**Hand-over note: flap drive for the national postal operator**

The operator is refitting its sorting halls. Each chute ends in a hinged flap that staff tilt by hand, with too many strained backs. They want a rack and pinion linear actuator to move it. The tender covers 3,000 a year, and price carries most of the marks. We need to quote about $480, so aim to make it for under $300.

**What it must do**
- 300 mm stroke; push, pull or hold 70 kg (700 N) at any angle from level to upright.
- Nominal 12 mm/s at 60 Hz.
- 70 N across the output at full extension.
- Hold the load with the power off, and stop within 2 mm.
- About 40 strokes a day for ten years.

**What it must fit**
- Bracket: four M8 holes on 100 × 30 mm, with a 40 mm opening in the middle. The output may pass through and reach 280 mm behind.
- A cable duct 55 mm high crosses the bracket, starting 20 mm outside one of the 100 mm rows. The drive may hang over it.
- Retracted, nothing further than 195 mm in front of the bracket. No more than 255 mm across the duct.
- The flap has two parallel arms, 8 mm thick and 88 mm apart inside. Their 13.2 mm slots run across the stroke.
- Motor joint to the standard 80 mm gearmotor face: 73 mm spigot, four holes on a 94 mm circle.
- Existing starters: 25 W three-phase, 200 to 230 V. The operator supplies controls and limit switches.

**Conditions**
- Indoors, 0 to 40 °C, paper dust, IP20.
- 6 kg at most; one fitter lifts it overhead.

We have foundry, machining, moulding, presswork, sheet-metal, gear-cutting and assembly capacity, and regular suppliers for heat treatment, plating, motors, electronics and standard parts.

---

## What the flap asks of the drive

The output power is 700 N × 0.012 m/s = 8.4 W, so a 25 W motor can afford a gear train that loses two fifths. Three cases set the sizes:

- 700 N along the rack, either way
- 70 N across its end at full extension
- 70 kg trying to drive the motor backwards with the power off

## Fitting over the duct and through the bracket

The rack passes through the bracket opening, so the retracted drive stays short in front. The motor lies across the rack and hangs over the duct.

| Choice | Taken | Alternative | Why the alternative loses |
|---|---|---|---|
| Motor direction | across the rack, gears on parallel shafts | along the rack, through a worm | 130 mm motor + 80 mm gear housing = 210 mm; the limit is 195 |
| Reduction | four stages | three stages of 5.3 | a 14-tooth, module 0.8 pinion needs a 59 mm last wheel; 16.3 mm off centre it reaches 46 mm, and the 73 mm bore gives 36.5 |
| Holding | brake on the motor shaft | brake on the rack pinion | 7.4 N m to hold instead of 0.05 |
| Stand-off | aluminium block | steel block | 2.9 kg instead of 1.0 takes the drive to about 7.1 kg; the limit is 6 |

The block is 63.5 mm high. The lowest point over the duct is a brake cover screw, 63.2 mm from the bracket.

## Rack and guides

The rack is a 19.8 mm round bar with module 1.25 teeth. Its length is 300 stroke + 82 over the bushes + 2 in the cross head's socket + 16.7 spare = 400.7 mm.

At full extension the side load acts 313 mm outside the near bush: 70 × 313 = 21.9 N m. The toothed section has a modulus of about 608 mm³, which gives 36 MPa. The end bends about 0.7 mm, plus the play in the bushes.

Two oil-filled bronze bushes, with centres 70 mm apart, guide the rack. Its surface is induction-hardened because teeth and bushes both work on it.

A steel stop collar, 24 mm across and 6 mm thick, is screwed to the rack's rear end. Without it, a failed limit switch would let the rack run out of its pinion about 50 mm past full extension and drop the load. The collar meets the rear bush after 8.7 mm. At the other end the cross head meets the front bush after 8 mm.

## From 1,600 r/min to 12 mm/s

A 17-tooth pinion moves the rack 66.76 mm a turn. A four-pole motor turns at about 1,600 r/min under load, so 5 × 3.33 × 3 × 3 = 150 gives 11.9 mm/s.

| Item | Needed at 700 N | Available |
|---|---|---|
| Pinion torque | 700 × 10.625 mm = 7.4 N m | |
| Motor torque, at 0.9 a mesh, the rack's included (0.59 in all) | 7.4 / (150 × 0.59) = 0.084 N m | 25 W / 168 rad/s = 0.149 N m |
| Rack pinion teeth, 9.6 mm contact width | 700 / (9.6 × 1.25 × 0.30) = 194 MPa | case-hardened 16MnCr5 endures about 430 MPa at the tooth root, 300 if the load reverses |
| Last gear pinion, 9 mm face | 443 / (9 × 0.8 × 0.30) = 205 MPa | the same |
| Pinion bearings, 608 and 6902 | at most 635 N and 860 N | about 1.3 and 2.2 kN static |

The first mesh is helical, as it runs fastest. The three intermediate shafts turn at 320 r/min or less, so sintered bushes replace six ball bearings; the cost aim decides that.

The pinion shaft has one bearing in each housing. Two dowels therefore align the housings: one in a round hole, the other in a slot that only stops rotation.

## Holding 70 kg without power

The gears can be driven backwards, so the brake must hold. Three springs of 8.6 N press a disc with two linings: 3 × 8.6 × 2 × 0.35 × 16.7 mm = 0.30 N m, six times the 0.05 N m that the load puts on the shaft through lossless gears.

The coil releases the brake. The inner magnet pole stands 0.3 mm back, so a gap remains when the armature is drawn in and residual magnetism holds it less. The brake is a closed unit and is tested before it goes on the motor.

## Pushing two slotted arms

Pins would slide in the slots at every stroke, so two bought 13 mm cam followers roll there. They sit at the ends of an aluminium cross head, on seats 86 mm apart. A shallow socket fits the flats on the rack's end and keeps the head from turning on its M10 screw.

## How the pieces are made at 3,000 a year

The cost aim and the volume favour casting dies over milling the housings from solid. Cast walls get draft, and 0.5 mm is left on faces to be machined.

| Pieces | Material | Process |
|---|---|---|
| Rack case, gear case, bearing plate, motor flange, end shield | A380 | die-cast, seats machined |
| Motor frame | 6063-T6 tube | turned; stator seat to H7 |
| Rack | C45 | turned, toothed, induction-hardened, ground, blackened |
| Gear wheels, pinion and intermediate shafts | 16MnCr5 | turned, hobbed, case-hardened, ground |
| Motor shaft | 42CrMo4 | turned, hobbed, induction-hardened, ground |
| Rack and gear bushes | bronze | sintered, oil-filled |
| Magnet, brake hub, posts, stop collar | 11SMnPb30 | turned; magnet and hub also milled |
| Armature, brake plate, disc carrier | S235 | laser-cut, phosphated; the first two ground |
| Brake springs | spring steel | coiled |
| Brake cover | DC01 | drawn |
| Block, cross head | 6061-T6 | milled from bar |
| Label | polycarbonate | die-cut |

Stator and rotor are bought as a frameless set, because winding our own would need plant that this volume doesn't pay for. The brake coil, linings, ball bearings, followers, seals and fasteners are bought too.

## Leads

No cable moves. The motor leads leave through a grommet in the frame and the brake leads through one in the cover, each with a tie behind it against pulling. The two sleeves then join. The earth lead has its own screw in the motor flange. There is no fan, so none draws paper dust in.

## Assembly and service

1. Press bushes and dowels into the rack case. Build the gears into the gear case, grease them and close it with the bearing plate.
2. Join the cases with two M3 screws, which the label covers later. The head now stays shut without its motor.
3. Feed in the rack; it turns the gears as it enters.
4. Build the motor, bolt on the tested brake and fit its hub and cover.
5. Ease the motor into mesh with a slight twist and tighten four M5 screws.
6. Add the block and centre its bore on the rack with a sleeve before tightening: the foot's slots let it shift 1 mm, and the stop collar has only 1 mm of room all round. Add cross head and stop collar, run both ways and test the brake.

The motor comes off by the same four screws. **The load must be propped first, because the brake leaves with the motor.**

## Check against the brief

| Target | Verdict |
|---|---|
| 300 mm stroke | met, at least 8 mm spare at each end |
| 700 N either way | met by calculation, 0.084 N m needed of the motor's 0.149 |
| 12 mm/s | 11.9 at the assumed motor speed; to be tested |
| 70 N side load | met by calculation, 36 MPa in the rack, 108 if the sharp tooth roots treble it, against about 250 that C45 endures in bending; 389 N on the near bush, about 600 N together with full thrust; bush wear to be tested |
| Hold with power off | met by calculation, 0.30 against 0.05 N m |
| Stop within 2 mm | estimated 1.2 mm lowering 70 kg; to be tested |
| 40 strokes a day, ten years | to be tested |
| Bracket holes and opening | met; rack clears the opening by 4.4 mm, its stop collar by 2.3 mm |
| 280 mm behind | met, 263 mm to the stop collar's screw head |
| 55 mm duct | met, 63.2 mm at the lowest point |
| 195 mm in front, retracted | met, 176.5 mm to the screw head; the loose leads must be laid back |
| 255 mm across the duct | met, 229 mm with the cross head |
| Flap arms | met; rollers 13 mm across for 13.2 mm slots and 9 mm wide for 8 mm arms, on seats 86 mm apart for the 88 mm between |
| 80 mm motor face | met; 73 mm spigot, four 5.5 mm holes on a 94 mm circle |
| 25 W, 200 to 230 V | met for the motor; the operator's controls must also switch the brake coil, 7 W single-phase, and take in the motor's thermal protector, which is still to be agreed |
| 0 to 40 °C, dust, IP20 | to be tested |
| 6 kg | met, 5.2 kg estimated |
| Cost under $300 | not costed; served by die-cast housings, sintered bushes and the bought motor set; pieces, dies and assembly must be priced before we quote $480 |

Weak spots, of which I accept only the last two:

- The hard stops are not yet safe to run into; that need is missed. If a limit switch fails, the motor drives the stop collar or the cross head into a bush at full speed, and then pushes with its stalled thrust. The 608 on the pinion shaft reaches its static rating at about 1.4 kN of thrust, and a broken tooth would drop the load. Before release, the blow and the stalled thrust must be worked out for collar, bushes, bearings and gears, and a buffer or stronger parts chosen to suit; the model has neither.
- At 0.149 N m the motor already pushes about 1.2 kN, well over the rating, and nothing slips. That can crush a hand between flap and chute, so our wiring diagram feeds each contactor's coil through a button that must be held down in full view of the flap. The operator supplies the controls and has yet to agree; no drive may be released until they work this way.
- The rack is open to paper dust and can carry it into bushes and teeth. This isn't settled: a run in dust must show the wear before release, and if it is too great, the rack needs a wiper at each bush, which the model lacks.
- The brake gap has no adjustment. The disc is changed, with the load propped, when the gap has grown from 0.3 to 0.4 mm; at 0.5 mm the coil's pull would have halved from 50 N to about 25 N, against 24 N from the springs.
- Another motor fits the face but also needs this helical pinion.

design.py (build123d, millimetres) builds the pieces and their assembly, and ends with product, the parts list, where each made piece names the folder of its shop programs. Its other words: bodies: what moves as one, the first standing still; joins: how the copies of a body hold; joints: a tree, each at 0 in the pose drawn; after: joints that move first; stops: copies that meet at the end of a range; couples: gears, screws, belts and cables; springs: their two ends; cables: drawn only; order: each copy with the way it comes from, and how far; show: about six seconds of the product at work; stands: false if it is held, hung or bolted down; mounted: what a wall, door or bench holds; carries: the load of its use; yearly: how many are made in a year; spec: the ratings, loads, sizes and flows of such a product; drives: what moves each axis; tools: tool points with their payload; tolerances: datums, sizes and fits that matter, by piece. Part 1 of 2:

FILE: design.py
"""Rack and pinion linear actuator: 80 mm linear head, 150 to 1, 300 mm stroke, on a 25 W three-phase brake motor."""
from functools import cache
from math import acos, atan, atan2, copysign, cos, degrees, dist, pi, radians, sin, tan
from typing import NamedTuple

from build123d import *


# The head's frame: z runs back along the motor axis from the label face, x runs along the rack, y points down.
# A size that ends in _AT is a station on that z.


def polar(radius, angle, about=(0, 0)):
    return (about[0] + radius * cos(radians(angle)), about[1] + radius * sin(radians(angle)))


def bearing_to(a, b):
    """Direction from a to b in degrees."""
    return degrees(atan2(b[1] - a[1], b[0] - a[0]))


class Gear(NamedTuple):
    """Involute teeth; shift in modules, helix in degrees (+ is right-handed)."""
    module: float
    teeth: int
    shift: float = 0
    helix: float = 0

    @property
    def pitch_d(self):
        return self.module * self.teeth / cos(radians(self.helix))

    @property
    def tip_d(self):
        return self.pitch_d + 2 * self.module * (1 + self.shift)

    @property
    def root_d(self):
        return self.tip_d - 4.5 * self.module

    @property
    def lead(self):
        return pi * self.pitch_d / tan(radians(self.helix))


# Shop sizes
STOCK, ROOT_R = 0.5, 0.8  # left on cast faces that are machined; radius at the roots of cast walls
DRAFT, DRAFT_IN, DRAFT_PIN = 0.75, 1.5, 3
LEAD_IN = 0.3
EDGE_BREAK = 0.3  # on the motor flange's turned rim, which a hand meets
PRESS, BUSH_PRESS, RUN = 0.02, 0.04, 0.04  # interference of steel and of bronze, and running play, all on the diameter
PILOT_PLAY, BEARING_GRIP = 0.04, 0.009
SPRING_WASHERS = {3: (3.1, 5.6, 1), 4: (4.1, 7, 1.2), 5: (5.1, 8.8, 1.6), 8: (8.1, 14.8, 2), 10: (10.2, 16, 2.5)}  # bore, outside, thickness; DIN 7980, and DIN 127 B for M8
SERRATED_WASHERS = {3: (3.2, 6, 0.4), 4: (4.3, 8, 0.5)}  # DIN 6798 A
THREADS = {3: (0.5, 2.5), 4: (0.7, 3.3), 5: (0.8, 4.2), 8: (1.25, 6.8), 10: (1.5, 8.5)}  # pitch, tap drill
B608, B6902 = (8, 22, 7, 12.5), (15, 28, 7, 19.2)  # bore, outside, width, inner ring

# Motor face, 80 mm GN standard: spigot 73, four M5 on PCD 94
FACE, FACE_R = 80, 7
SPIGOT_D, SPIGOT_H, FACE_PCD, FACE_HOLE = 73, 2, 94, 5.5
DIAGONALS = (45, 135, 225, 315)
CORNERS = [polar(FACE_PCD / 2, a) for a in DIAGONALS]

# Rack
RACK_D, RACK_L, RACK_CHAMFER = 19.8, 400.7, 0.8
RACK_MODULE, RACK_GAPS, PRESSURE_ANGLE, RACK_BACKLASH = 1.25, 103, 20, 0.06  # each end lies in a gap, so that the rack rolls into mesh
RACK_PITCH = pi * RACK_MODULE
FIRST_GAP = (RACK_L - (RACK_GAPS - 1) * RACK_PITCH) / 2
PITCH_LINE = RACK_D / 2 - RACK_MODULE
FLATS, FLAT_L, RACK_THREAD_L = 17, 10, 15
RACK_Y, RACK_AT = 3, 22.7
RACK_END, STROKE = -93, 300
RACK_BUSH_D, RACK_BUSH_L, RACK_COLLAR_D, RACK_COLLAR_T, RACK_PLAY = 25, 12, 32, 2, 0.06
RACK_BUSH_X = 39  # the spot faces under the collars
STOP_D, STOP_T = 24, 6  # the stop collar on the rear end, which meets a bush before the rack can leave its pinion

# Gear train, 5 x 10/3 x 3 x 3 = 150
SHIFT, HELIX, BACKLASH = 0.3, 20, 0.05
PINION = [Gear(0.5, 11, SHIFT, HELIX), Gear(0.6, 15, SHIFT), Gear(0.7, 15, SHIFT), Gear(0.8, 14, SHIFT), Gear(RACK_MODULE, 17)]
WHEEL = {n: Gear(g.module, teeth, -g.shift, -g.helix) for n, (g, teeth) in enumerate(zip(PINION, (55, 50, 45, 42)), 1)}
CENTRES = {n: (PINION[n - 1].pitch_d + WHEEL[n].pitch_d) / 2 for n in WHEEL}
SHAFT = {0: (0, 0), 1: (CENTRES[1], 0), 4: (0, RACK_Y - PITCH_LINE - PINION[4].pitch_d / 2)}  # 0 the motor, 4 the rack pinion
SHAFT[3] = polar(CENTRES[4], 125, SHAFT[4])
SPAN = dist(SHAFT[3], SHAFT[1])
SHAFT[2] = polar(CENTRES[3], bearing_to(SHAFT[3], SHAFT[1]) + degrees(acos((CENTRES[3] ** 2 + SPAN ** 2 - CENTRES[2] ** 2) / (2 * CENTRES[3] * SPAN))), SHAFT[3])
IDLERS = [SHAFT[n] for n in (1, 2, 3)]
PINION_AT = {0: (82.5, 88.5), 1: (76.5, 82.5), 2: (70, 77), 3: (59.7, 70.5), 4: (13.5, 32)}
WHEEL_AT = {1: (82.5, 87.5), 2: (77, 81.5), 3: (70.5, 76), 4: (60.5, 69.5)}
WHEEL_BORE = {1: 7.5, 2: 8, 3: 9, 4: 12}
HUB_D, HUB_AT = 19, 58.5  # of the final wheel
KEY_W, KEY_L, KEY_AT, KEY_SUNK, KEYWAY_TOP = 4, 8, 64, 2.5, 7.8  # DIN 6885 A
PIN_D, PIN_L, PIN_SLOT = 2, 12, (12.6, 2.2, 0.6)  # ISO 8752 cross pin under each intermediate wheel; length, width and radius of its slot
PIN_AT = {n: sum(WHEEL_AT[n]) / 2 for n in (1, 2, 3)}
JOURNAL_D, JOURNAL_L, IDLER_D, END_PLAY = 6, 7, 7.5, 0.2
BUSH_D, BUSH_L, COLLAR_D, COLLAR_T, SHIM_T, BUSH_BOSS_D = 10, 7, 12, 1, 0.5, 15
FRONT_BEARING_AT, REAR_BEARING_AT = 4.5, 48.5
PINION_SHOULDERS = (11, 17.5)

# Rack case
CASE_D, CASE_WALL, FRONT_WALL, EDGE_R = 54.7, 3.5, 3.5, 0.8
FOOT_X, FOOT_L, FOOT_T, FOOT_R = 42, 120, 12.5, 2
RELIEF, RELIEF_W = 2, 79
BOLT_SPAN, BOLT_AT = 100, (12.5, 42.5)
BOLTS = [(way * BOLT_SPAN / 2, z) for way in (-1, 1) for z in BOLT_AT]  # as (y, z)
BOLT_SLOT, BOLT_SEAT_D, BOLT_SEAT_X = (10, 8.5), 16, 30.3
FOOT_POCKETS = [(39, 57, 20, 35, 8.5), (32, 41, 4.5, 36, 9), (31, 37, 4, 36.5, 12.5), (38, 42.5, 3.5, 52, 9.5)]  # y from, to, z from, to, depth
NOTCH, NOTCH_BEVEL, EAR_AT = 12.5, 5, 45
LABEL_D, LABEL_T, LABEL_NICK = 73, 0.5, 1.5
PAD_X, PAD_W, BEARING_BOSS_D, RIB_T, RIB_H = 32, 31, 29, 2.5, 5
EAR_IN, POST_IN = 25, 28.5  # where the cavity gives way to the corner screws
DOWEL_D, DOWEL_L, DOWELS = 3, 10, [(-36.2, 12), (36.2, 12)]
DOWEL_SEAT = DOWEL_D - PRESS  # in the piece that keeps the dowel
DOWEL_SLOT = (DOWEL_D + 0.4, DOWEL_D + PILOT_PLAY)  # length and width in the gear case, along the line of the dowels: the first locates, the second only clocks
DOWEL_HOLE, DOWEL_RIB, DOWEL_RIB_X, DOWEL_RIB_AT = DOWEL_L / 2 + 1, (6.8, 8.4), 35.7, 30.7
CORNER_THREAD_L, CORNER_LEAD_D, CORNER_LEAD_L, FRONT_RELIEF_D = 12.5, 3.6, 10.5, 16

# Gear case and bearing plate
MOTOR_AT = 96
GEAR_CASE_L = MOTOR_AT - CASE_D
FLOOR_AT, BUSH_SEAT_AT, PLATE_AT, PLATE_T = 57.5, 58, 89.5, 3
FLOOR_RECESS_D, FLOOR_RECESS, REAR_BOSS_D, REAR_LIP_D = 71, 0.3, 34, 23
CORNER_WALL, CORNER_CORE_L, LUG_CORE_D, LUG_CORE_L = 2.4, 37, 5.2, 16
LUG_R, LUG_D, PLATE_THREAD_L = 32, 7, 8.5
PLATE_DOWEL, *PLATE_SCREWS = [polar(LUG_R, a) for a in DIAGONALS]
PLATE_HOLE, PLATE_RING, SINK_D, SUNK_HEAD_D = 10, (48, 54), 6.9, 6.72  # countersink and head of ISO 10642 M3
SHOULDER_AT = (BUSH_SEAT_AT + COLLAR_T + SHIM_T + END_PLAY, PLATE_AT - COLLAR_T - SHIM_T - END_PLAY)

# Two M3 screws under the label hold the gear case to the rack case, so the head stays shut without its motor
CASE_SCREW_ANGLES, CASE_SCREW_L, CASE_SCREW_AT, CASE_THREAD_L = DIAGONALS[1::2], 30, 30.7, 7.5
CASE_SCREWS = [polar(LUG_R, a) for a in CASE_SCREW_ANGLES]
COLUMN_D, COLUMN_WEBS, CASE_PAD_D = 9, (7, 2), 9  # each column is tied to its corner by a web
COLUMN_CORES = (6.2, 3.5)  # for head and shank, where they meet

# Motor
MOTOR_D, MOTOR_L, FLANGE_T = 79, 130, 7
FLANGE_RECESS_D, FLANGE_WEB, FLANGE_RIM_H, FLANGE_BOSS_H, FLANGE_LIP_D, LOBE_R = (66, 68), (2.5, 5.5), 12, 9.5, 15, 33
O_RING_CORD, O_RING_GROOVE, O_RING_DEPTH = 1.5, (73.2, 77.2), 1.2  # in the flange's face, so that the whole spigot locates; 20% squeeze
FRAME_AT, SHIELD_AT, BRAKE_AT = MOTOR_AT + FLANGE_T, 172, 181
FRAME_BORE, STATOR_STOP_D, STATOR_STOP_L = 75, 73, 2
STATOR_D, STATOR_BORE, AIR_GAP, STATOR_AT, STACK, SLOTS, BARS = 74, 42, 0.3, 126, 30, 24, 18
STATOR_SEAT = STATOR_D - 0.13  # a shrink fit, H7 on a core held within 0.03, which still grips in the hot frame
END_TURNS, END_TURNS_D, LINER_T, CUFF = 10.5, (43.5, 57), 0.25, 2  # the end turns keep 4.5 from the tie screws and 2.5 from the shield
# The yoke is 8.4 deep, and 5.1 at the notches for the M3 tie screws: 0.6 T in the air gap gives 1.3 T there and 1.45 T in the teeth.
SLOT_R, SLOT_W, SLOT_MOUTH = (23.4, 26.3), (3.6, 4.5), 1.4
PROTECTOR, PROTECTOR_R, PROTECTOR_ANGLE, PROTECTOR_WIRE_D = (7, 15, 3.5), 25, 180, 1.2
PROTECTOR_AT = STATOR_AT - END_TURNS - PROTECTOR[2]
TIE_R, TIE_BOSS_D, TIE_THREAD_L, TIE_HOLE, TIE_NOTCH = 34.5, 8, 7.5, 3.2, 3.4
TIE_L, TIE_END_AT = 85, 187  # each tie screw is a stud with a nut behind the end shield
TIES = [polar(TIE_R, a) for a in DIAGONALS]
MOTOR_BEARING_AT, WAVE_GAP, WAVE_BITE, WAVE_T, WAVE_D = (98.5, 171), 0.7, 0.2, 0.25, (17, 21.5)
ROTOR_BORE, ROTOR_SHOULDER_D, NECK_D, TAIL_D, TAIL_AT, CENTRE_HOLE = 10, 11.5, 4.8, 7.8, 222, 1.8
KNURL_AT = (STATOR_AT + 6, STATOR_AT + STACK - 6)  # a straight knurl under the rotor core
SHIELD_SPIGOT_H, SHIELD_WEB_T, SHIELD_RING_D = 3, 3, 68
LEAD_ANGLE, MOTOR_LEAD_AT, BRAKE_LEAD_AT = 247.5, 119, 189
MOTOR_LEAD_D, BRAKE_LEAD_D, MOTOR_LEAD_HOLE, BRAKE_LEAD_HOLE, JOINED_LEAD_D, WIRE_D = 6, 3.5, 8.5, 7, 7, 1.9
EARTH_R, EARTH_ANGLE, EARTH_THREAD_L, EARTH_TAG_T, EARTH_TAG_L, EARTH_TAG_TURN = 29, 0, 6.5, 0.8, 10, 165
EARTH, EARTH_TAG_AT = polar(EARTH_R, EARTH_ANGLE), MOTOR_AT + FLANGE_RIM_H + SERRATED_WASHERS[4][2]
GROMMET_PLAY, GROMMET_BARB, CABLE_TIE_W = 0.4, 1.5, 2.5
MOTOR_TIE_R = FRAME_BORE / 2 - GROMMET_PLAY - GROMMET_BARB

# Power-off brake, a closed unit that is tested before it is bolted to the end shield
BRAKE_D, MAGNET_L, MAGNET_BORE, MAGNET_PILOT_D, MAGNET_PILOT_H = 58, 20, 10, 16, 1.5
POLE_RELIEF = 0.3  # the inner pole stands back from the outer: this gap stays open when the armature is drawn in
COIL_ID, COIL_OD, COIL_L, COIL_GROOVE_L, LEAD_SLOT, LEAD_NOSE = 24, 42, 15, 16, 6, 5.6
COIL_AT = BRAKE_AT + MAGNET_L - COIL_GROOVE_L
BRAKE_GAP, ARMATURE_T, ARMATURE_BORE, BRAKE_PLATE_T, BRAKE_PLATE_D, BRAKE_BORE = 0.3, 3.5, 11, 3.5, 62, 18
DISC_D, DISC_T, LINING_ID, LINING_T = 40, 2, 26, 1.5  # armature, lined disc and posts are each finished within 0.05
POST_R, POST_D, POST_BORE, POST_SLOT, POST_SEAT_D, POST_SEAT_L, POST_PLAY, POST_THREAD_L = 25, 8, 3.2, 8.4, 5, 3, 0.1, 6.5
POST_ANGLES, MOUNT_ANGLES, MOUNT_HOLE = (30, 150, 270), (90, 210, 330), 4.5
POSTS, MOUNTS = [polar(POST_R, a) for a in POST_ANGLES], [polar(POST_R, a) for a in MOUNT_ANGLES]
SPRINGS = [polar(POST_R, a + 30) for a in POST_ANGLES]
BRAKE_DOWEL, BRAKE_DOWEL_HOLE = POSTS[2], 3.1  # turns the coil's leads toward their grommet
SPRING_D, SPRING_WIRE, SPRING_COILS, SPRING_FREE, SPRING_POCKET_D, SPRING_POCKET_L = 4.5, 0.6, 7, 15, 5, 12
SPRING_L, POST_L = SPRING_POCKET_L + BRAKE_GAP, BRAKE_GAP + ARMATURE_T + DISC_T + 2 * LINING_T
ARMATURE_AT = BRAKE_AT + MAGNET_L + BRAKE_GAP
DISC_AT = ARMATURE_AT + ARMATURE_T + LINING_T
BRAKE_PLATE_AT = DISC_AT + DISC_T + LINING_T
BRAKE_HUB_AT, BRAKE_HUB_D, BRAKE_HUB_BORE, SQUARE, SQUARE_L, SQUARE_PLAY, SQUARE_R = 205.5, 15, 6, 12, 5, 0.2, 1.6
BRAKE_HUB_L = TAIL_AT - BRAKE_HUB_AT
HUB_KEY_W, HUB_KEY_L, HUB_KEY_AT, HUB_KEY_SUNK, HUB_KEYWAY_TOP = 2, 8, 211, 1.2, 4  # DIN 6885 A
SET_SCREW_AT, SET_SCREW_L, SHAFT_FLAT, SHAFT_FLAT_L = 219, 5, 2.5, 5.5
COVER_T, COVER_R, COVER_PLAY, COVER_SCREW_AT, COVER_THREAD_L = 0.8, 4, 0.3, 177.5, 6.5
COVER_AT, COVER_SCREWS = SHIELD_AT + 0.15, (0, 180)  # the cover runs on flush with the frame, with a hairline between
COVER_L = MOTOR_AT + MOTOR_L - COVER_AT

# Spacer block and cross head
BLOCK_H, BLOCK_CHAMFER = 63.5, 0.8
BLOCK_BORE, BLOCK_THREAD_L = STOP_D + 2, 19  # the stop collar runs into the bore
CROSS_T, CROSS_L, CROSS_BACK, CROSS_NOSE, NOSE_L = 9.5, 86, 12.5, 25.5, 57
CROSS_NECK, CROSS_R, CROSS_BEVEL, CROSS_HOLE = 8, 6.5, 3, 10.5
SOCKET_D, SOCKET_W, SOCKET_L, SOCKET_R = RACK_D + 0.15, FLATS + 0.1, 2, 1.5  # takes the rack's end and its flats
CROSS_X = RACK_END + SOCKET_L - CROSS_T  # its outer face
ROLLER_D, ROLLER_W, ROLLER_H, STUD_L, STUD_SHANK_L = 13, 9, 10, 13, 5.5  # cam follower CF5
STUD_SEAT_L, STUD_THREAD_L = STUD_SHANK_L + 0.5, STUD_L + 2  # its plain shank sits in a reamed seat


# Sketches and cutters that several pieces share

def facing_front(z):
    return Plane((0, 0, z), x_dir=(1, 0, 0), z_dir=(0, 0, -1))


def radial(angle, z, radius):
    """A plane on the side of a round piece, whose normal points outward."""
    return Plane((*polar(radius, angle), z), x_dir=(0, 0, 1), z_dir=(*polar(1, angle), 0))


def mirrored(places):
    """The same places as a plane that faces the front sees them."""
    return [(x, -y) for x, y in places]


def stepped(start, steps, chamfer=LEAD_IN, inside=False):
    """(diameter, z) along a shaft or a bore from its (diameter, end) steps; every standing corner is chamfered."""
    way, points = (-1 if inside else 1), []
    for k, (d, end) in enumerate(steps):
        for z, other, inward in ((start, k - 1, 1), (end, k + 1, -1)):
            rise = way * (d - steps[other][0]) / 2 if 0 <= other < len(steps) else 1 + chamfer
            if rise < 0:
                corner = [(d, z)]
            elif rise < chamfer + 0.22:  # a low step is all chamfer
                corner = [(d, z + inward * rise)]
            else:
                corner = [(d - way * 2 * chamfer, z), (d, z + inward * chamfer)]
            points += corner[::inward]
        start = end
    return points


def section(outside, inside=None):
    """The half section of a turned piece from its (diameter, z) outlines, both in rising z."""
    inside = inside or [(0, outside[0][1]), (0, outside[-1][1])]
    with BuildSketch(Plane.XZ) as sketch:
        with BuildLine():
            Polyline([(d / 2, z) for d, z in outside + inside[::-1]], close=True)
        make_face()
    return sketch.sketch


def drill_depth(d, thread):
    return thread + 2 * THREADS[d][0]


def drilled(d, depth, mouth=None):
    """A blind hole with its drill point and chamfered mouth, down from z = 0."""
    mouth = mouth or d + 2 * LEAD_IN
    with BuildPart() as hole:
        revolve(section([(0.02, -depth - 0.18 * d), (d, -depth), (d, (d - mouth) / 2), (mouth, 0)]), Axis.Z)
    return hole.part


def tapped(d, thread):
    """A tapped hole with its deeper tap drill, down from z = 0."""
    with BuildPart() as hole:
        add(drilled(THREADS[d][1], drill_depth(d, thread), d + 2 * LEAD_IN))
        Cylinder(d / 2, thread, align=(Align.CENTER, Align.CENTER, Align.MAX))
    return hole.part


def floor_edges(part, z):
    """The edges round the flat floors at that z, where walls and bosses rise from them."""
    return [edge for face in part.faces().filter_by(Plane.XY) if abs(face.center().Z - z) < 1e-4 for edge in face.edges()]


def rooted(width, high):
    """Half the section of a cast boss or rib on y = 0: that wide at the top, drafted, with a radius at its root."""
    foot = width / 2 + high * tan(radians(DRAFT_PIN))
    with BuildSketch() as half:
        Polygon((0, -0.5), (foot + ROOT_R + 0.1, -0.5), (foot + ROOT_R + 0.1, 0), (foot, 0), (width / 2, high), (0, high), align=None)
        fillet([v for v in half.vertices() if abs(v.X - foot) < 1e-6], ROOT_R)
    return half.sketch


def boss(d, high):
    with BuildPart() as round_boss:
        revolve(Plane.XZ * rooted(d, high), Axis.Z)
    return round_boss.part


def tooth_gaps(gear, z):
    """All gaps of a gear in the plane at z; a tooth stands on +x."""
    alpha = atan(tan(radians(PRESSURE_ANGLE)) / cos(radians(gear.helix)))
    base = gear.pitch_d / 2 * cos(alpha)
    half_tooth = (pi / 2 + 2 * gear.shift * tan(radians(PRESSURE_ANGLE))) / gear.teeth - BACKLASH / gear.pitch_d + tan(alpha) - alpha
    low, high = gear.root_d / 2 + 0.22 * gear.module, gear.tip_d / 2 + 0.1 * gear.module

    def flank(radius, side):
        roll = acos(min(base / radius, 1))
        return polar(radius, side * degrees(pi / gear.teeth - half_tooth + tan(roll) - roll))

    radii = [low + (high - low) * k / 6 for k in range(7)]
    with BuildSketch() as gap:
        with BuildLine():
            for side in (-1, 1):
                Spline([flank(r, side) for r in radii])
            ThreePointArc(flank(low, -1), (gear.root_d / 2, 0), flank(low, 1))
            ThreePointArc(flank(high, -1), (high, 0), flank(high, 1))
        make_face()
    with BuildSketch(Plane.XY.offset(z)) as gaps:
        with PolarLocations(0, gear.teeth, 180 / gear.teeth):
            add(gap.sketch)
    return gaps.sketch


def hobbed(gear, start, end):
    """What the hob takes out between two z."""
    if not gear.helix:
        with BuildPart() as gaps:
            extrude(tooth_gaps(gear, start), end - start, dir=(0, 0, 1))
        return gaps.part
    over, twist = 0.2, 360 / gear.lead
    gap = tooth_gaps(gear, start - over).faces()[0].rotate(Axis.Z, -twist * over)
    length = end - start + 2 * over
    one = Solid.extrude_linear_with_rotation(gap, (0, 0, start - over), (0, 0, length), twist * length)
    return Compound([one.rotate(Axis.Z, 360 * k / gear.teeth) for k in range(gear.teeth)])


# The head

def room_outline(grow=0):
    """The mouth of the rack case's cavity: a square that gives way to the ears and the corner posts."""
    inner, ear, post = FACE / 2 - CASE_WALL + grow, EAR_IN + grow, POST_IN + grow
    half = [(-inner, ear), (-ear - NOTCH_BEVEL, ear), (-ear, ear + NOTCH_BEVEL), (-ear, inner), (post, inner), (post, post + 2), (post + 2, post), (inner, post)]
    return mirrored(half) + half[::-1]


def rack_case_room():
    """The cavity of the rack case as the core forms it, with the columns for the case screws, before pads, boss and ribs."""
    top = CASE_D + STOCK
    depth = top - FRONT_WALL
    with BuildPart() as room:
        with BuildSketch(facing_front(top)) as outline:
            Polygon(room_outline(), align=None)
            fillet(outline.vertices(), 2.4)
        extrude(amount=depth, taper=DRAFT_IN)
        fillet(floor_edges(room.part, FRONT_WALL), 1)
        spread = 2 * depth * tan(radians(DRAFT_IN))
        with BuildSketch(Plane.XY.offset(FRONT_WALL)):
            with Locations(CASE_SCREWS):
                Circle((COLUMN_D + spread) / 2)
            for angle, web in zip(CASE_SCREW_ANGLES, COLUMN_WEBS):
                with PolarLocations(LUG_R + 7, 1, angle):
                    Rectangle(14, web + spread)
        extrude(amount=depth, taper=DRAFT_IN, mode=Mode.SUBTRACT)
    return room.part


def bush_core(side):
    """The cored lead of a rack bush's seat."""
    with BuildPart() as core:
        with BuildSketch(Plane((side * (FACE / 2 + 1), RACK_Y, RACK_AT), z_dir=(-side, 0, 0))):
            Circle(RACK_BUSH_D / 2 - 0.3)
        extrude(amount=FACE / 2 + 2 - PAD_X, taper=2)
    return core.part


def foot_slide():
    """What the slide forms on the mounting side: relief, coring pockets, bolt slots and one bush seat."""
    foot, wall = FOOT_X + STOCK, FOOT_X - RELIEF
    half = [(wall, RELIEF_W / 2), (foot, RELIEF_W / 2 + RELIEF + STOCK), (foot, FOOT_L / 2 + 5), (foot + 5, FOOT_L / 2 + 5)]
    with BuildPart() as slide:
        with BuildSketch():
            Polygon(mirrored(half) + half[::-1], align=None)
        extrude(amount=CASE_D + STOCK)
        sole = Plane((foot, 0, 0), x_dir=(0, 1, 0), z_dir=(-1, 0, 0))
        for y0, y1, z0, z1, depth in FOOT_POCKETS:
            with BuildPart() as pocket:
                with BuildSketch(sole):
                    with Locations([(way * (y0 + y1) / 2, -(z0 + z1) / 2) for way in (-1, 1)]):
                        RectangleRounded(y1 - y0, z1 - z0, 1.6)
                extrude(amount=depth, taper=DRAFT_PIN)
                fillet(pocket.edges().group_by(Axis.X)[0], ROOT_R)
        with BuildSketch(sole):
            with Locations(mirrored(BOLTS)):
                SlotOverall(BOLT_SLOT[0] + 0.85, BOLT_SLOT[1] + 0.85)
        extrude(amount=FOOT_T + 2 * STOCK, taper=2)
        add(bush_core(1))
    return slide.part


@cache
def rack_case_casting():
    top, back, half = CASE_D + STOCK, FOOT_X - FOOT_T, FACE / 2
    side = [(-half, half), (back, half), (back, FOOT_L / 2), (FOOT_X + 3, FOOT_L / 2)]
    with BuildPart() as case:
        with BuildSketch(facing_front(top)) as outline:
            Polygon(mirrored(side) + side[::-1], align=None)
            fillet(outline.vertices().group_by(Axis.X)[1], 1.6)
            fillet(outline.vertices().group_by(Axis.X)[0], FACE_R)
        extrude(amount=top, taper=DRAFT)
        front = case.edges().group_by(Axis.Z)[0]
        fillet([e for e in front if e.center().X < FOOT_X], EDGE_R)
        with BuildSketch(Plane.YZ.offset(back - 1)) as toes:  # the ends of the flange are rounded further
            toe = FOOT_L / 2 + 0.01
            Polygon((-toe + top * tan(radians(DRAFT)), -0.01), (toe - top * tan(radians(DRAFT)), -0.01), (toe, top), (toe, top + 1), (-toe, top + 1), (-toe, top), align=None)
            fillet(toes.vertices().group_by(Axis.Y)[0], FOOT_R)
        extrude(amount=FACE, both=True, mode=Mode.INTERSECT)
        # notches that leave the two tapped ears
        root = half - NOTCH - 0.2
        for way in (-1, 1):
            with BuildSketch() as notch:
                Polygon([(-x, way * y) for x, y in [(root, half + 5), (root, root + NOTCH_BEVEL), (root + NOTCH_BEVEL, root), (half + 5, root), (half + 5, half + 5)][::-way]], align=None)
                fillet(notch.vertices(), 2)
            extrude(amount=EAR_AT, taper=DRAFT, mode=Mode.SUBTRACT)
        with BuildSketch():  # label recess
            Circle(LABEL_D / 2 + 0.2)
        extrude(amount=LABEL_T, taper=10, mode=Mode.SUBTRACT)
        add(rack_case_room(), mode=Mode.SUBTRACT)
        # pads for the rack bushes
        for way in (-1, 1):
            lean = (way * cos(radians(DRAFT_IN)), 0, -sin(radians(DRAFT_IN)))
            with BuildSketch(Plane((way * PAD_X, RACK_Y, RACK_AT), x_dir=(0, way, 0), z_dir=lean)):
                foot = RACK_AT - 2
                with BuildLine():
                    flank = PAD_W / 2 + foot * tan(radians(2))
                    arc = CenterArc((0, 0), PAD_W / 2, 2, 176)
                    Polyline(arc @ 1, (-flank, -foot), (flank, -foot), arc @ 0)
                make_face()
            extrude(amount=half - PAD_X - 2.5)
        with BuildSketch(Plane.XY.offset(DOWEL_RIB_AT)):  # ribs for the dowels
            with Locations([(copysign(DOWEL_RIB_X, x), y) for x, y in DOWELS]):
                RectangleRounded(*DOWEL_RIB, 2.5)
        extrude(amount=top - DOWEL_RIB_AT, taper=DRAFT_IN)
        # front bearing boss and its ribs
        reach = half - 2.5
        for end in ((-reach, SHAFT[4][1]), (0, -reach), (0, reach), CASE_SCREWS[1]):
            angle = bearing_to(SHAFT[4], end)
            with BuildSketch(Plane((*SHAFT[4], FRONT_WALL), x_dir=(*polar(1, angle + 90), 0), z_dir=(*polar(1, angle), 0))):
                add(rooted(RIB_T, RIB_H))
                mirror(about=Plane.YZ)
            extrude(amount=dist(SHAFT[4], end))
        with Locations((*SHAFT[4], FRONT_WALL)):
            add(boss(BEARING_BOSS_D, FRONT_BEARING_AT + B608[2] - FRONT_WALL))
        with Locations(SHAFT[4]):
            add(cored_seat(B608, FRONT_BEARING_AT, FRONT_WALL, FRONT_RELIEF_D), mode=Mode.SUBTRACT)
        with BuildSketch(facing_front(top)):  # cored leads of the tapped holes
            with Locations(CORNERS):
                Circle(CORNER_LEAD_D / 2)
        extrude(amount=CORNER_LEAD_L, taper=2, mode=Mode.SUBTRACT)
        for face, places, d in zip((facing_front(CASE_SCREW_AT), Plane.XY.offset(CASE_SCREW_AT)), (mirrored(CASE_SCREWS), CASE_SCREWS), COLUMN_CORES):
            with BuildSketch(face):  # the columns are cored from both ends, and the screws' heads bear on the step
                with Locations(places):
                    Circle(d / 2)
            extrude(amount=CASE_SCREW_AT, taper=-2, mode=Mode.SUBTRACT)
        add(foot_slide(), mode=Mode.SUBTRACT)
        add(bush_core(-1), mode=Mode.SUBTRACT)
    return case.part


def cored_seat(bearing, floor, below, relief_d):
    """A bearing's seat as cast, open to +z, with the relief for its inner ring down to z = below."""
    d, mouth = bearing[1] - 0.6, floor + bearing[2] + 1
    with BuildPart() as core:
        revolve(section([(relief_d - 0.15 * (floor + STOCK - below), below), (relief_d, floor + STOCK), (d - 0.8, floor + STOCK), (d, mouth)]), Axis.Z)
    return core.part


def bored(d, depth, chamfer=LEAD_IN):
    """A flat-bottomed seat with its lead-in, down from z = 0."""
    with BuildPart() as seat:
        revolve(section([(d, -depth), (d, -chamfer), (d + 2 * chamfer, 0)]), Axis.Z)
    return seat.part


def make_rack_case():
    with BuildPart() as case:
        add(rack_case_casting())
        split(bisect_by=Plane.XY.offset(CASE_D), keep=Keep.BOTTOM)
        split(bisect_by=Plane.YZ.offset(FOOT_X), keep=Keep.BOTTOM)
        with Locations((*SHAFT[4], FRONT_BEARING_AT + B608[2])):
            add(bored(B608[1], B608[2]), mode=Mode.SUBTRACT)
        with Locations(Plane.XY.offset(CASE_D)):
            with Locations(CORNERS):
                add(tapped(5, CORNER_THREAD_L), mode=Mode.SUBTRACT)
            with Locations(DOWELS):
                add(drilled(DOWEL_SEAT, DOWEL_HOLE), mode=Mode.SUBTRACT)
        for way in (-1, 1):
            face = Plane((way * RACK_BUSH_X, RACK_Y, RACK_AT), z_dir=(way, 0, 0))
            with BuildSketch(face):
                Circle(RACK_COLLAR_D / 2 + 0.5)
            extrude(amount=2, mode=Mode.SUBTRACT)
            with Locations(face):
                add(bored(RACK_BUSH_D, RACK_BUSH_L), mode=Mode.SUBTRACT)
        with BuildSketch(Plane.YZ.offset(BOLT_SEAT_X)):
            with Locations(BOLTS):
                Circle(BOLT_SEAT_D / 2)
        extrude(amount=-2, mode=Mode.SUBTRACT)
    return case.part


def gear_case_room():
    """The round cavity of the gear case, before its lugs."""
    top = GEAR_CASE_L + STOCK
    with BuildPart() as room:
        with BuildSketch(facing_front(top)):
            Circle(SPIGOT_D / 2 - 0.3)
        extrude(amount=top - (FLOOR_AT - CASE_D), taper=DRAFT_IN)
        fillet(room.edges().group_by(Axis.Z)[0], 1)
    return room.part


def corner_core():
    """The pocket that cores out a corner of the gear case from the front; a motor screw passes through it."""
    side, inner = FACE / 2 - 0.5 - CORNER_WALL, SPIGOT_D / 2 - 1.2 + CORNER_WALL
    tip = (side, (inner ** 2 - side ** 2) ** 0.5)
    with BuildPart() as pocket:
        with BuildSketch(Plane.XY.offset(-STOCK)) as outline:
            with BuildLine():
                Polyline(tip, (side, side), tip[::-1])
                ThreePointArc(tip[::-1], polar(inner, 45), tip)
            make_face()
            corners = outline.vertices().sort_by_distance((side, side, 0))
            fillet(corners[0], 4)
            fillet(outline.vertices().sort_by_distance((side, side, 0))[2:], 1.8)
        extrude(amount=CORNER_CORE_L, taper=DRAFT_IN)
    return pocket.part


@cache
def gear_case_casting():
    top, floor, seat = GEAR_CASE_L + STOCK, FLOOR_AT - CASE_D, BUSH_SEAT_AT - CASE_D
    with BuildPart() as case:
        with BuildSketch(facing_front(top)):
            RectangleRounded(FACE, FACE, FACE_R)
        extrude(amount=top + STOCK, taper=DRAFT)
        with BuildSketch(Plane.XY.offset(-STOCK)):
            Circle(FLOOR_RECESS_D / 2)
        extrude(amount=STOCK + FLOOR_RECESS, taper=20, mode=Mode.SUBTRACT)
        with BuildSketch(Plane.XY.offset(-STOCK)):  # pads that bear on the rack case's columns
            with PolarLocations(LUG_R + 2, len(CASE_SCREWS), CASE_SCREW_ANGLES[0]):
                SlotCenterToCenter(4, CASE_PAD_D)
        extrude(amount=STOCK + FLOOR_RECESS, taper=-20)
        with BuildSketch(facing_front(top)):
            with Locations(CORNERS):
                Circle(FACE_HOLE / 2 + 0.2)
        extrude(amount=top + STOCK - CORNER_CORE_L, taper=2, mode=Mode.SUBTRACT)
        add(gear_case_room(), mode=Mode.SUBTRACT)
        # lugs for the bearing plate, and pads for the bush collars
        rise = PLATE_AT - FLOOR_AT + 2 * STOCK
        foot = LUG_D + 2 * rise * tan(radians(DRAFT_IN))
        with BuildSketch(Plane.XY.offset(floor - STOCK)):
            with PolarLocations(LUG_R + 2, 4, DIAGONALS[0]):
                SlotCenterToCenter(4, foot)
        extrude(amount=rise, taper=DRAFT_IN)
        with PolarLocations(0, 4):
            add(corner_core(), mode=Mode.SUBTRACT)
        with BuildSketch(Plane.XY.offset(FLOOR_RECESS)):
            with PolarLocations(LUG_R, 2, DIAGONALS[0]):
                Circle(LUG_CORE_D / 2)
        extrude(amount=LUG_CORE_L, taper=2, mode=Mode.SUBTRACT)
        with BuildSketch(Plane.XY.offset(floor - STOCK)):
            with Locations(IDLERS):
                Circle(BUSH_BOSS_D / 2)
        extrude(amount=seat - floor + 2 * STOCK, taper=15)
        # bosses on the front, which reach into the rack case
        for places, d, reach in (([SHAFT[4]], REAR_BOSS_D, CASE_D - REAR_BEARING_AT), (IDLERS, BUSH_BOSS_D, BUSH_L - COLLAR_T - seat)):
            with Locations(facing_front(FLOOR_RECESS)):
                with Locations(mirrored(places)):
                    add(boss(d, FLOOR_RECESS + reach))
        with Locations(Location((*SHAFT[4], REAR_BEARING_AT + B6902[2] + END_PLAY - CASE_D), (180, 0, 0))):
            add(cored_seat(B6902, 0, -3, REAR_LIP_D), mode=Mode.SUBTRACT)
        with BuildSketch(Plane.XY.offset(seat - BUSH_L + COLLAR_T)):
            with Locations(IDLERS):
                Circle(BUSH_D / 2 - 0.35)
        extrude(amount=BUSH_L, taper=DRAFT_PIN, mode=Mode.SUBTRACT)
    return case.part


def make_gear_case():
    seat = BUSH_SEAT_AT - CASE_D
    with BuildPart() as case:
        add(gear_case_casting())
        split(bisect_by=Plane.XY.offset(GEAR_CASE_L), keep=Keep.BOTTOM)
        with BuildSketch():  # joint face
            Circle(FACE)
            Circle(FLOOR_RECESS_D / 2 - 0.6, mode=Mode.SUBTRACT)
            with PolarLocations(LUG_R + 1, len(CASE_SCREWS), CASE_SCREW_ANGLES[0]):
                Circle(CASE_PAD_D / 2 + 1.5)
        extrude(amount=-2 * STOCK, mode=Mode.SUBTRACT)
        with Locations(facing_front(0)):
            with Locations(mirrored(DOWELS[:1])):
                add(drilled(DOWEL_D, DOWEL_HOLE), mode=Mode.SUBTRACT)
            with Locations(mirrored(CASE_SCREWS)):
                add(tapped(3, CASE_THREAD_L), mode=Mode.SUBTRACT)
        with BuildSketch():  # slot for the second dowel
            with Locations(DOWELS[1]):
                SlotOverall(*DOWEL_SLOT)
        extrude(amount=DOWEL_HOLE, mode=Mode.SUBTRACT)
        chamfer([e for e in floor_edges(case.part, 0) if dist(tuple(e.center())[:2], DOWELS[1]) < DOWEL_D], LEAD_IN)
        with Locations(Location((*SHAFT[4], REAR_BEARING_AT - CASE_D), (180, 0, 0))):
            add(bored(B6902[1], B6902[2] + END_PLAY), mode=Mode.SUBTRACT)
        with Locations((0, 0, GEAR_CASE_L)):
            add(bored(SPIGOT_D, MOTOR_AT - PLATE_AT), mode=Mode.SUBTRACT)
        with Locations(Plane.XY.offset(PLATE_AT - CASE_D)):
            with Locations(PLATE_SCREWS):
                add(tapped(3, PLATE_THREAD_L), mode=Mode.SUBTRACT)
            with Locations(PLATE_DOWEL):
                add(drilled(DOWEL_SEAT, DOWEL_L - PLATE_T + 0.5), mode=Mode.SUBTRACT)
        with BuildSketch(Plane.XY.offset(seat)):
            with Locations(IDLERS):
                Circle(BUSH_BOSS_D / 2 + 0.5)
        extrude(amount=2 * STOCK, mode=Mode.SUBTRACT)
        with Locations([(*p, seat) for p in IDLERS]):
            add(bored(BUSH_D, BUSH_L), mode=Mode.SUBTRACT)
    return case.part


@cache
def bearing_plate_casting():
    high = BUSH_L - COLLAR_T
    with BuildPart() as plate:
        with BuildSketch(Plane.XY.offset(-STOCK)):
            Circle(SPIGOT_D / 2 + STOCK)
        extrude(amount=PLATE_T + STOCK, taper=DRAFT_PIN)
        ring = section([(PLATE_RING[1] + 0.2, PLATE_T), (PLATE_RING[1], high)], [(PLATE_RING[0] - 0.6, PLATE_T), (PLATE_RING[0], high)])
        revolve(ring, Axis.Z)
        fillet([e for e in floor_edges(plate.part, PLATE_T) if e.radius < PLATE_RING[1] / 2 + 1], ROOT_R)
        with Locations([(*p, PLATE_T) for p in IDLERS]):
            add(boss(BUSH_BOSS_D, high - PLATE_T))
        with BuildSketch(facing_front(high)):
            with Locations(mirrored(IDLERS)):
                Circle(BUSH_D / 2 - 0.35)
        extrude(amount=high + STOCK, taper=DRAFT_PIN, mode=Mode.SUBTRACT)
        with BuildSketch(facing_front(high)):
            Circle(PLATE_HOLE / 2)
        extrude(amount=high + STOCK, taper=5, mode=Mode.SUBTRACT)
    return plate.part


def make_bearing_plate():
    with BuildPart() as plate:
        add(bearing_plate_casting())
        d = SPIGOT_D - PILOT_PLAY
        revolve(section([(d - 2 * LEAD_IN, 0), (d, LEAD_IN), (d, BUSH_L)]), Axis.Z, mode=Mode.INTERSECT)
        with Locations(facing_front(0)):
            with Locations(mirrored(IDLERS)):
                add(bored(BUSH_D, BUSH_L), mode=Mode.SUBTRACT)
            with Locations(mirrored([PLATE_DOWEL])):
                add(bored(DOWEL_D, BUSH_L), mode=Mode.SUBTRACT)
        with Locations([(*p, PLATE_T) for p in PLATE_SCREWS]):
            CounterSinkHole(1.7, SINK_D / 2, PLATE_T, 90)
    return plate.part


def make_label():
    with BuildPart() as label:
        with BuildSketch():
            Circle(LABEL_D / 2)
            with Locations((LABEL_D / 2 + LABEL_NICK / 3, 0)):
                Circle(LABEL_NICK, mode=Mode.SUBTRACT)
        extrude(amount=LABEL_T)
    return label.part


RACK_BUSH = (RACK_D + RACK_PLAY, RACK_BUSH_D + BUSH_PRESS, RACK_BUSH_L, RACK_COLLAR_D, RACK_COLLAR_T)
GEAR_BUSH = (JOURNAL_D, BUSH_D + BUSH_PRESS, BUSH_L, COLLAR_D, COLLAR_T)


def bush_outlines(bore, d, length, collar_d, collar_t):
    """The collar stands on z = 0 and the body hangs below."""
    end, land = collar_t - length, 0.3  # each chamfer ends in a land, so that the punch has no feather edge
    outside = [(d - land - 2 * LEAD_IN, end), (d - land, end + LEAD_IN), (d, end + LEAD_IN), (d, 0), (collar_d, 0), (collar_d, collar_t)]
    mouth = [(bore + land + 2 * LEAD_IN, 0), (bore + land, LEAD_IN), (bore, LEAD_IN)]
    return outside, [(x, end + z) for x, z in mouth] + [(x, collar_t - z) for x, z in mouth[::-1]]


def make_rack_bush():
    with BuildPart() as bush:
        revolve(section(*bush_outlines(*RACK_BUSH)), Axis.Z)
    return bush.part


def make_gear_bush():
    with BuildPart() as bush:
        revolve(section(*bush_outlines(*GEAR_BUSH)), Axis.Z)
    return bush.part


def make_rack():
    """Along z from the cross head end; the teeth face -x."""
    flank = tan(radians(PRESSURE_ANGLE))
    half_gap = (RACK_PITCH / 2 + RACK_BACKLASH) / 2
    gap = [(-PITCH_LINE - rise, way * (half_gap + rise * flank)) for rise, way in ((-1.25 * RACK_MODULE, -1), (-1.25 * RACK_MODULE, 1), (1.2 * RACK_MODULE, 1), (1.2 * RACK_MODULE, -1))]
    with BuildPart() as rack:
        revolve(section(stepped(0, [(RACK_D, RACK_L)], RACK_CHAMFER)), Axis.Z)
        with Locations(facing_front(0), Plane.XY.offset(RACK_L)):
            add(tapped(10, RACK_THREAD_L), mode=Mode.SUBTRACT)
        with Locations([(0, way * (FLATS / 2 + 2), z) for way in (-1, 1) for z in (0, RACK_L)]):
            Box(RACK_D, 4, 2 * FLAT_L, mode=Mode.SUBTRACT)
        with BuildSketch(Plane.XZ):
            with Locations([(0, FIRST_GAP + k * RACK_PITCH) for k in range(RACK_GAPS)]):
                Polygon(gap, align=None)
        extrude(amount=RACK_D / 2, both=True, mode=Mode.SUBTRACT)
    return rack.part


def make_stop_collar():
    with BuildPart() as collar:
        revolve(section(stepped(0, [(STOP_D, STOP_T)]), stepped(0, [(CROSS_HOLE, STOP_T)], inside=True)), Axis.Z)
    return collar.part


def from_zero(start, steps):
    """Steps given by their stations, counted from the piece's own front end."""
    return [(d, end - start) for d, end in steps]


IDLER_AT = SHOULDER_AT[0] - JOURNAL_L


def idler_steps(n):
    journal, (front, rear) = JOURNAL_D - RUN, SHOULDER_AT
    steps = [(journal, front)] + [(IDLER_D, PINION_AT[n][0])] * (n < 3) + [(PINION[n].tip_d, PINION_AT[n][1])]
    steps += [(WHEEL_BORE[n] + PRESS, rear)] if n == 1 else [(WHEEL_BORE[n] + PRESS, WHEEL_AT[n][1]), (IDLER_D, rear)]
    return from_zero(IDLER_AT, steps + [(journal, rear + JOURNAL_L)])


def idler_shaft(n):
    with BuildPart() as shaft:
        revolve(section(stepped(0, idler_steps(n))), Axis.Z)
        add(hobbed(PINION[n], *(z - IDLER_AT for z in PINION_AT[n])), mode=Mode.SUBTRACT)
        with Locations(radial(0, PIN_AT[n] - IDLER_AT, WHEEL_BORE[n])):
            Hole(PIN_D / 2)
    return shaft.part


def make_first_shaft():
    return idler_shaft(1)


def make_second_shaft():
    return idler_shaft(2)


def make_third_shaft():
    return idler_shaft(3)


def wheel_outlines(n):
    start = HUB_AT if n == 4 else WHEEL_AT[n][0]
    steps = from_zero(start, [(HUB_D, WHEEL_AT[n][0])] * (n == 4) + [(WHEEL[n].tip_d, WHEEL_AT[n][1])])
    return stepped(0, steps), stepped(0, [(WHEEL_BORE[n], steps[-1][1])], inside=True)


def wheel_teeth(n):
    start = HUB_AT if n == 4 else WHEEL_AT[n][0]
    return [z - start for z in WHEEL_AT[n]]


def wheel(n):
    with BuildPart() as gear:
        revolve(section(*wheel_outlines(n)), Axis.Z)
        add(hobbed(WHEEL[n], *wheel_teeth(n)), mode=Mode.SUBTRACT)
        if n in PIN_AT:
            with BuildSketch():
                RectangleRounded(*PIN_SLOT)
            extrude(amount=wheel_teeth(n)[1], mode=Mode.SUBTRACT)
    return gear.part


def make_first_wheel():
    return wheel(1)


def make_second_wheel():
    return wheel(2)


def make_third_wheel():
    return wheel(3)


def make_final_wheel():
    with BuildPart() as gear:
        add(wheel(4))
        Box(KEYWAY_TOP, KEY_W, wheel_teeth(4)[1], align=(Align.MIN, Align.CENTER, Align.MIN), mode=Mode.SUBTRACT)
    return gear.part


PINION_STEPS = from_zero(FRONT_BEARING_AT, [
    (B608[0] + BEARING_GRIP, FRONT_BEARING_AT + B608[2]), (PINION_SHOULDERS[0], PINION_AT[4][0]), (PINION[4].tip_d, PINION_AT[4][1]),
    (PINION_SHOULDERS[1], REAR_BEARING_AT), (B6902[0] + BEARING_GRIP, HUB_AT), (WHEEL_BORE[4] + PRESS, WHEEL_AT[4][1])])


def make_pinion_shaft():
    with BuildPart() as shaft:
        revolve(section(stepped(0, PINION_STEPS)), Axis.Z)
        add(hobbed(PINION[4], *(z - FRONT_BEARING_AT for z in PINION_AT[4])), mode=Mode.SUBTRACT)
        with BuildSketch(Plane.YZ.offset(WHEEL_BORE[4] / 2 - KEY_SUNK)):
            with Locations((0, KEY_AT - FRONT_BEARING_AT)):
                SlotOverall(KEY_L, KEY_W, rotation=90)
        extrude(amount=KEY_W, mode=Mode.SUBTRACT)
    return shaft.part


# The motor

def lobed_recess(d, mouth, floor, lobes):
    """A cast recess from z = mouth to z = floor, less the screw bosses that stand in it at (angle, radius)."""
    depth, way = abs(floor - mouth), (1 if floor > mouth else -1)
    with BuildPart() as recess:
        with BuildSketch(Plane((0, 0, mouth), z_dir=(0, 0, way))):
            Circle(d / 2)
        extrude(amount=depth, taper=DRAFT_PIN)
        fillet(floor_edges(recess.part, floor), 1)
        for angle, radius in lobes:
            with BuildSketch(Plane((*polar(radius + 2, angle), floor), x_dir=(*polar(1, angle), 0), z_dir=(0, 0, -way))):
                SlotCenterToCenter(4, TIE_BOSS_D + 2 * depth * tan(radians(DRAFT_PIN)))
            extrude(amount=depth, taper=DRAFT_PIN, mode=Mode.SUBTRACT)
    return recess.part


@cache
def motor_flange_casting():
    plate, (web_front, web_rear) = FLANGE_T + STOCK, FLANGE_WEB
    with BuildPart() as flange:
        with BuildSketch(facing_front(plate)):
            RectangleRounded(FACE, FACE, FACE_R)
        extrude(amount=plate + STOCK, taper=2)
        with BuildSketch(facing_front(0)):
            Circle(SPIGOT_D / 2 + 0.6)
        extrude(amount=SPIGOT_H + STOCK, taper=DRAFT_PIN)
        with BuildSketch(Plane.XY.offset(plate)):
            Circle(FRAME_BORE / 2 + 0.7)
        extrude(amount=FLANGE_RIM_H - plate, taper=DRAFT_PIN)
        # a recess on each side of the web, with lobes for the tie screws and a fifth inside for the earth screw
        add(lobed_recess(FLANGE_RECESS_D[0], -SPIGOT_H - STOCK, web_front, [(a, LOBE_R) for a in DIAGONALS]), mode=Mode.SUBTRACT)
        add(lobed_recess(FLANGE_RECESS_D[1], FLANGE_RIM_H, web_rear, [*((a, TIE_R) for a in DIAGONALS), (EARTH_ANGLE, EARTH_R)]), mode=Mode.SUBTRACT)
        for face, high in ((facing_front(web_front), web_front), (Plane.XY.offset(web_rear), FLANGE_BOSS_H - web_rear)):
            with Locations(face):
                add(boss(BEARING_BOSS_D, high))
        add(cored_seat(B608, MOTOR_BEARING_AT[0] - MOTOR_AT, 0, FLANGE_LIP_D), mode=Mode.SUBTRACT)
    return flange.part


def make_motor_flange():
    front, rear = SPIGOT_D - PILOT_PLAY, FRAME_BORE - PILOT_PLAY
    with BuildPart() as flange:
        add(motor_flange_casting())
        turned = stepped(-SPIGOT_H, [(front, 0), (2 * FACE, FLANGE_T), (rear, FLANGE_RIM_H)])
        revolve(section(turned), Axis.Z, mode=Mode.INTERSECT)
        frame_seat = flange.faces().filter_by(Plane.XY).sort_by_distance((FACE / 2, 0, FLANGE_T))[0]
        chamfer(frame_seat.outer_wire().edges(), EDGE_BREAK)
        with BuildSketch():
            Circle(O_RING_GROOVE[1] / 2)
            Circle(O_RING_GROOVE[0] / 2, mode=Mode.SUBTRACT)
        extrude(amount=O_RING_DEPTH, mode=Mode.SUBTRACT)
        with Locations((0, 0, FLANGE_BOSS_H)):
            add(bored(B608[1], B608[2]), mode=Mode.SUBTRACT)
        with Locations(CORNERS):
            Hole(FACE_HOLE / 2)
        with Locations(Plane.XY.offset(FLANGE_RIM_H)):
            with Locations(TIES):
                add(tapped(3, TIE_THREAD_L), mode=Mode.SUBTRACT)
            with Locations(EARTH):
                add(tapped(4, EARTH_THREAD_L), mode=Mode.SUBTRACT)
    return flange.part


FRAME_L = SHIELD_AT - FRAME_AT
FRAME_STEPS = from_zero(FRAME_AT, [(FRAME_BORE, STATOR_AT - STATOR_STOP_L), (STATOR_STOP_D, STATOR_AT), (STATOR_SEAT, SHIELD_AT)])
FRAME_OUTLINES = [(MOTOR_D, 0), (MOTOR_D, FRAME_L)], stepped(0, FRAME_STEPS, inside=True)


def make_motor_frame():
    with BuildPart() as frame:
        revolve(section(*FRAME_OUTLINES), Axis.Z)
        with Locations(radial(LEAD_ANGLE, MOTOR_LEAD_AT - FRAME_AT, MOTOR_D / 2)):
            Hole(MOTOR_LEAD_HOLE / 2, 6)
    return frame.part


SHIELD_L = BRAKE_AT - SHIELD_AT

SHIELD_STEPS = [(STATOR_SEAT - PILOT_PLAY, 0), (MOTOR_D - 2 * COVER_T - COVER_PLAY, SHIELD_L)]
SHIELD_SEAT = MOTOR_BEARING_AT[1] + B608[2] + WAVE_GAP - SHIELD_AT
SHIELD_BOSS = MOTOR_BEARING_AT[1] - SHIELD_AT


@cache
def end_shield_casting():
    (spigot, _), (rim, _) = SHIELD_STEPS
    web = SHIELD_L - SHIELD_WEB_T
    with BuildPart() as shield:
        revolve(section([(spigot + 0.8, -SHIELD_SPIGOT_H), (spigot + 1.1, -STOCK), (rim + 1.3, -STOCK), (rim + 0.7, SHIELD_L + STOCK)]), Axis.Z)
        add(lobed_recess(SHIELD_RING_D, -SHIELD_SPIGOT_H, web, [*((a, TIE_R) for a in DIAGONALS), *((a, LOBE_R) for a in COVER_SCREWS)]), mode=Mode.SUBTRACT)
        with Locations(facing_front(web)):
            add(boss(BEARING_BOSS_D, web - SHIELD_BOSS))
            with Locations(mirrored([*MOUNTS, BRAKE_DOWEL])):
                add(boss(TIE_BOSS_D, web - 1))
        with Locations(Location((0, 0, SHIELD_SEAT), (180, 0, 0))):
            add(cored_seat((*B608[:2], B608[2] + WAVE_GAP), 0, SHIELD_SEAT - SHIELD_L - STOCK, MAGNET_PILOT_D - 0.6), mode=Mode.SUBTRACT)
    return shield.part


def make_end_shield():
    with BuildPart() as shield:
        add(end_shield_casting())
        revolve(section(stepped(-SHIELD_SPIGOT_H, SHIELD_STEPS)), Axis.Z, mode=Mode.INTERSECT)
        with Locations(facing_front(SHIELD_BOSS)):
            add(bored(B608[1], SHIELD_SEAT - SHIELD_BOSS), mode=Mode.SUBTRACT)
        Hole(MAGNET_PILOT_D / 2)
        with Locations(TIES):
            Hole(TIE_HOLE / 2)
        with Locations([(*p, SHIELD_L) for p in MOUNTS]):
            add(tapped(4, SHIELD_L + 1), mode=Mode.SUBTRACT)
        with Locations((*BRAKE_DOWEL, SHIELD_L)):
            add(drilled(DOWEL_SEAT, DOWEL_HOLE), mode=Mode.SUBTRACT)
        with Locations([radial(a, COVER_SCREW_AT - SHIELD_AT, SHIELD_STEPS[1][0] / 2) for a in COVER_SCREWS]):
            add(tapped(3, COVER_THREAD_L), mode=Mode.SUBTRACT)
    return shield.part


MOTOR_SHAFT_AT = PINION_AT[0][0]
MOTOR_SHAFT_STEPS = from_zero(MOTOR_SHAFT_AT, [
    (PINION[0].tip_d, PINION_AT[0][1]), (NECK_D, MOTOR_AT + 1), (B608[0] + BEARING_GRIP, MOTOR_BEARING_AT[0] + B608[2]), (ROTOR_SHOULDER_D, STATOR_AT),
    (ROTOR_BORE + PRESS, MOTOR_BEARING_AT[1]), (B608[0] + BEARING_GRIP, MOTOR_BEARING_AT[1] + B608[2] + 1), (TAIL_D, BRAKE_HUB_AT), (BRAKE_HUB_BORE - RUN / 2, TAIL_AT)])


def make_motor_shaft():
    with BuildPart() as shaft:
        length = MOTOR_SHAFT_STEPS[-1][1]
        revolve(section(stepped(0, MOTOR_SHAFT_STEPS), [(0, 0), (0, length - CENTRE_HOLE), (2 * CENTRE_HOLE * tan(radians(30)), length)]), Axis.Z)
        add(hobbed(PINION[0], 0, MOTOR_SHAFT_STEPS[0][1]), mode=Mode.SUBTRACT)
        with Locations((SHAFT_FLAT + 1, 0, TAIL_AT - MOTOR_SHAFT_AT)):
            Box(2, BRAKE_HUB_BORE, 2 * SHAFT_FLAT_L, mode=Mode.SUBTRACT)
        with BuildSketch(Plane.YZ.offset(BRAKE_HUB_BORE / 2 - HUB_KEY_SUNK)):
            with Locations((0, HUB_KEY_AT - MOTOR_SHAFT_AT)):
                SlotOverall(HUB_KEY_L, HUB_KEY_W, rotation=90)
        extrude(amount=HUB_KEY_W, mode=Mode.SUBTRACT)
    return shaft.part


def stator_slot(less=0):
    """One pear-shaped slot on +x, drawn smaller by less."""
    (inner, outer), (a, b) = SLOT_R, (w / 2 - less for w in SLOT_W)
    with BuildSketch() as slot:
        with BuildLine():
            ThreePointArc((inner, a), (inner - a, 0), (inner, -a))
            ThreePointArc((outer, -b), (outer + b, 0), (outer, b))
            Line((inner, a), (outer, b))
            Line((inner, -a), (outer, -b))
        make_face()
    return slot.sketch


def make_stator_core():
    slot = stator_slot()
    with BuildPart() as core:
        with BuildSketch():
            Circle(STATOR_D / 2)
            Circle(STATOR_BORE / 2, mode=Mode.SUBTRACT)
            with PolarLocations(0, SLOTS, 180 / SLOTS):
                add(slot, mode=Mode.SUBTRACT)
            with PolarLocations(STATOR_BORE / 2, SLOTS, 180 / SLOTS):
                Rectangle(SLOT_W[0], SLOT_MOUTH, mode=Mode.SUBTRACT)
            with PolarLocations(TIE_R + 3, 4, DIAGONALS[0]):  # notches for the tie screws, which also key the core against turning
                SlotCenterToCenter(6, TIE_NOTCH, mode=Mode.SUBTRACT)
        extrude(amount=STACK)
    return core.part


def make_slot_liner():
    slot, copper = stator_slot(), stator_slot(LINER_T)
    with BuildPart() as liner:
        with BuildSketch(Plane.XY.offset(-CUFF)):
            add(slot)
            add(copper, mode=Mode.SUBTRACT)
        extrude(amount=STACK + 2 * CUFF)
    return liner.part


def make_stator_winding():
    (inner, outer), copper, head = END_TURNS_D, stator_slot(LINER_T), END_TURNS - CUFF - 0.5
    middles = (head / 2 - END_TURNS, STACK + END_TURNS - head / 2)
    with BuildPart() as winding:
        with BuildSketch(Plane.XY.offset(middles[0])):
            with PolarLocations(0, SLOTS, 180 / SLOTS):
                add(copper)
        extrude(amount=middles[1] - middles[0])
        with BuildSketch(Plane.XZ):
            with Locations([((inner + outer) / 4, z) for z in middles]):
                RectangleRounded((outer - inner) / 2, head, 3)
        revolve(axis=Axis.Z)
    return winding.part


def make_protector():
    with BuildPart() as protector:
        with BuildSketch():
            RectangleRounded(*PROTECTOR[:2], 1)
        extrude(amount=PROTECTOR[2])
    return protector.part


ROTOR_D = STATOR_BORE - 2 * AIR_GAP
BAR_R, BAR_D, CAGE_RING = ROTOR_D / 2 - 2.6, 3.6, (27, ROTOR_D - 0.8, 5)


def make_rotor_core():
    with BuildPart() as core:
        with BuildSketch():
            Circle(ROTOR_D / 2)
            Circle(ROTOR_BORE / 2, mode=Mode.SUBTRACT)
            with PolarLocations(BAR_R, BARS):
                Circle(BAR_D / 2, mode=Mode.SUBTRACT)
        extrude(amount=STACK)
    return core.part


def make_rotor_cage():
    inner, outer, high = CAGE_RING
    with BuildPart() as cage:
        with BuildSketch():
            with PolarLocations(BAR_R, BARS):
                Circle(BAR_D / 2)
        extrude(amount=STACK)
        revolve(section([(outer - 1, -high), (outer, 0)], [(inner + 1, -high), (inner, 0)]), Axis.Z)
        revolve(section([(outer, STACK), (outer - 1, STACK + high)], [(inner, STACK), (inner + 1, STACK + high)]), Axis.Z)
    return cage.part


# The brake

MAGNET_OUTLINES = (stepped(-MAGNET_PILOT_H, [(MAGNET_PILOT_D - PILOT_PLAY, 0), (BRAKE_D, MAGNET_L)]), [(MAGNET_BORE, -MAGNET_PILOT_H), (MAGNET_BORE, MAGNET_L)])
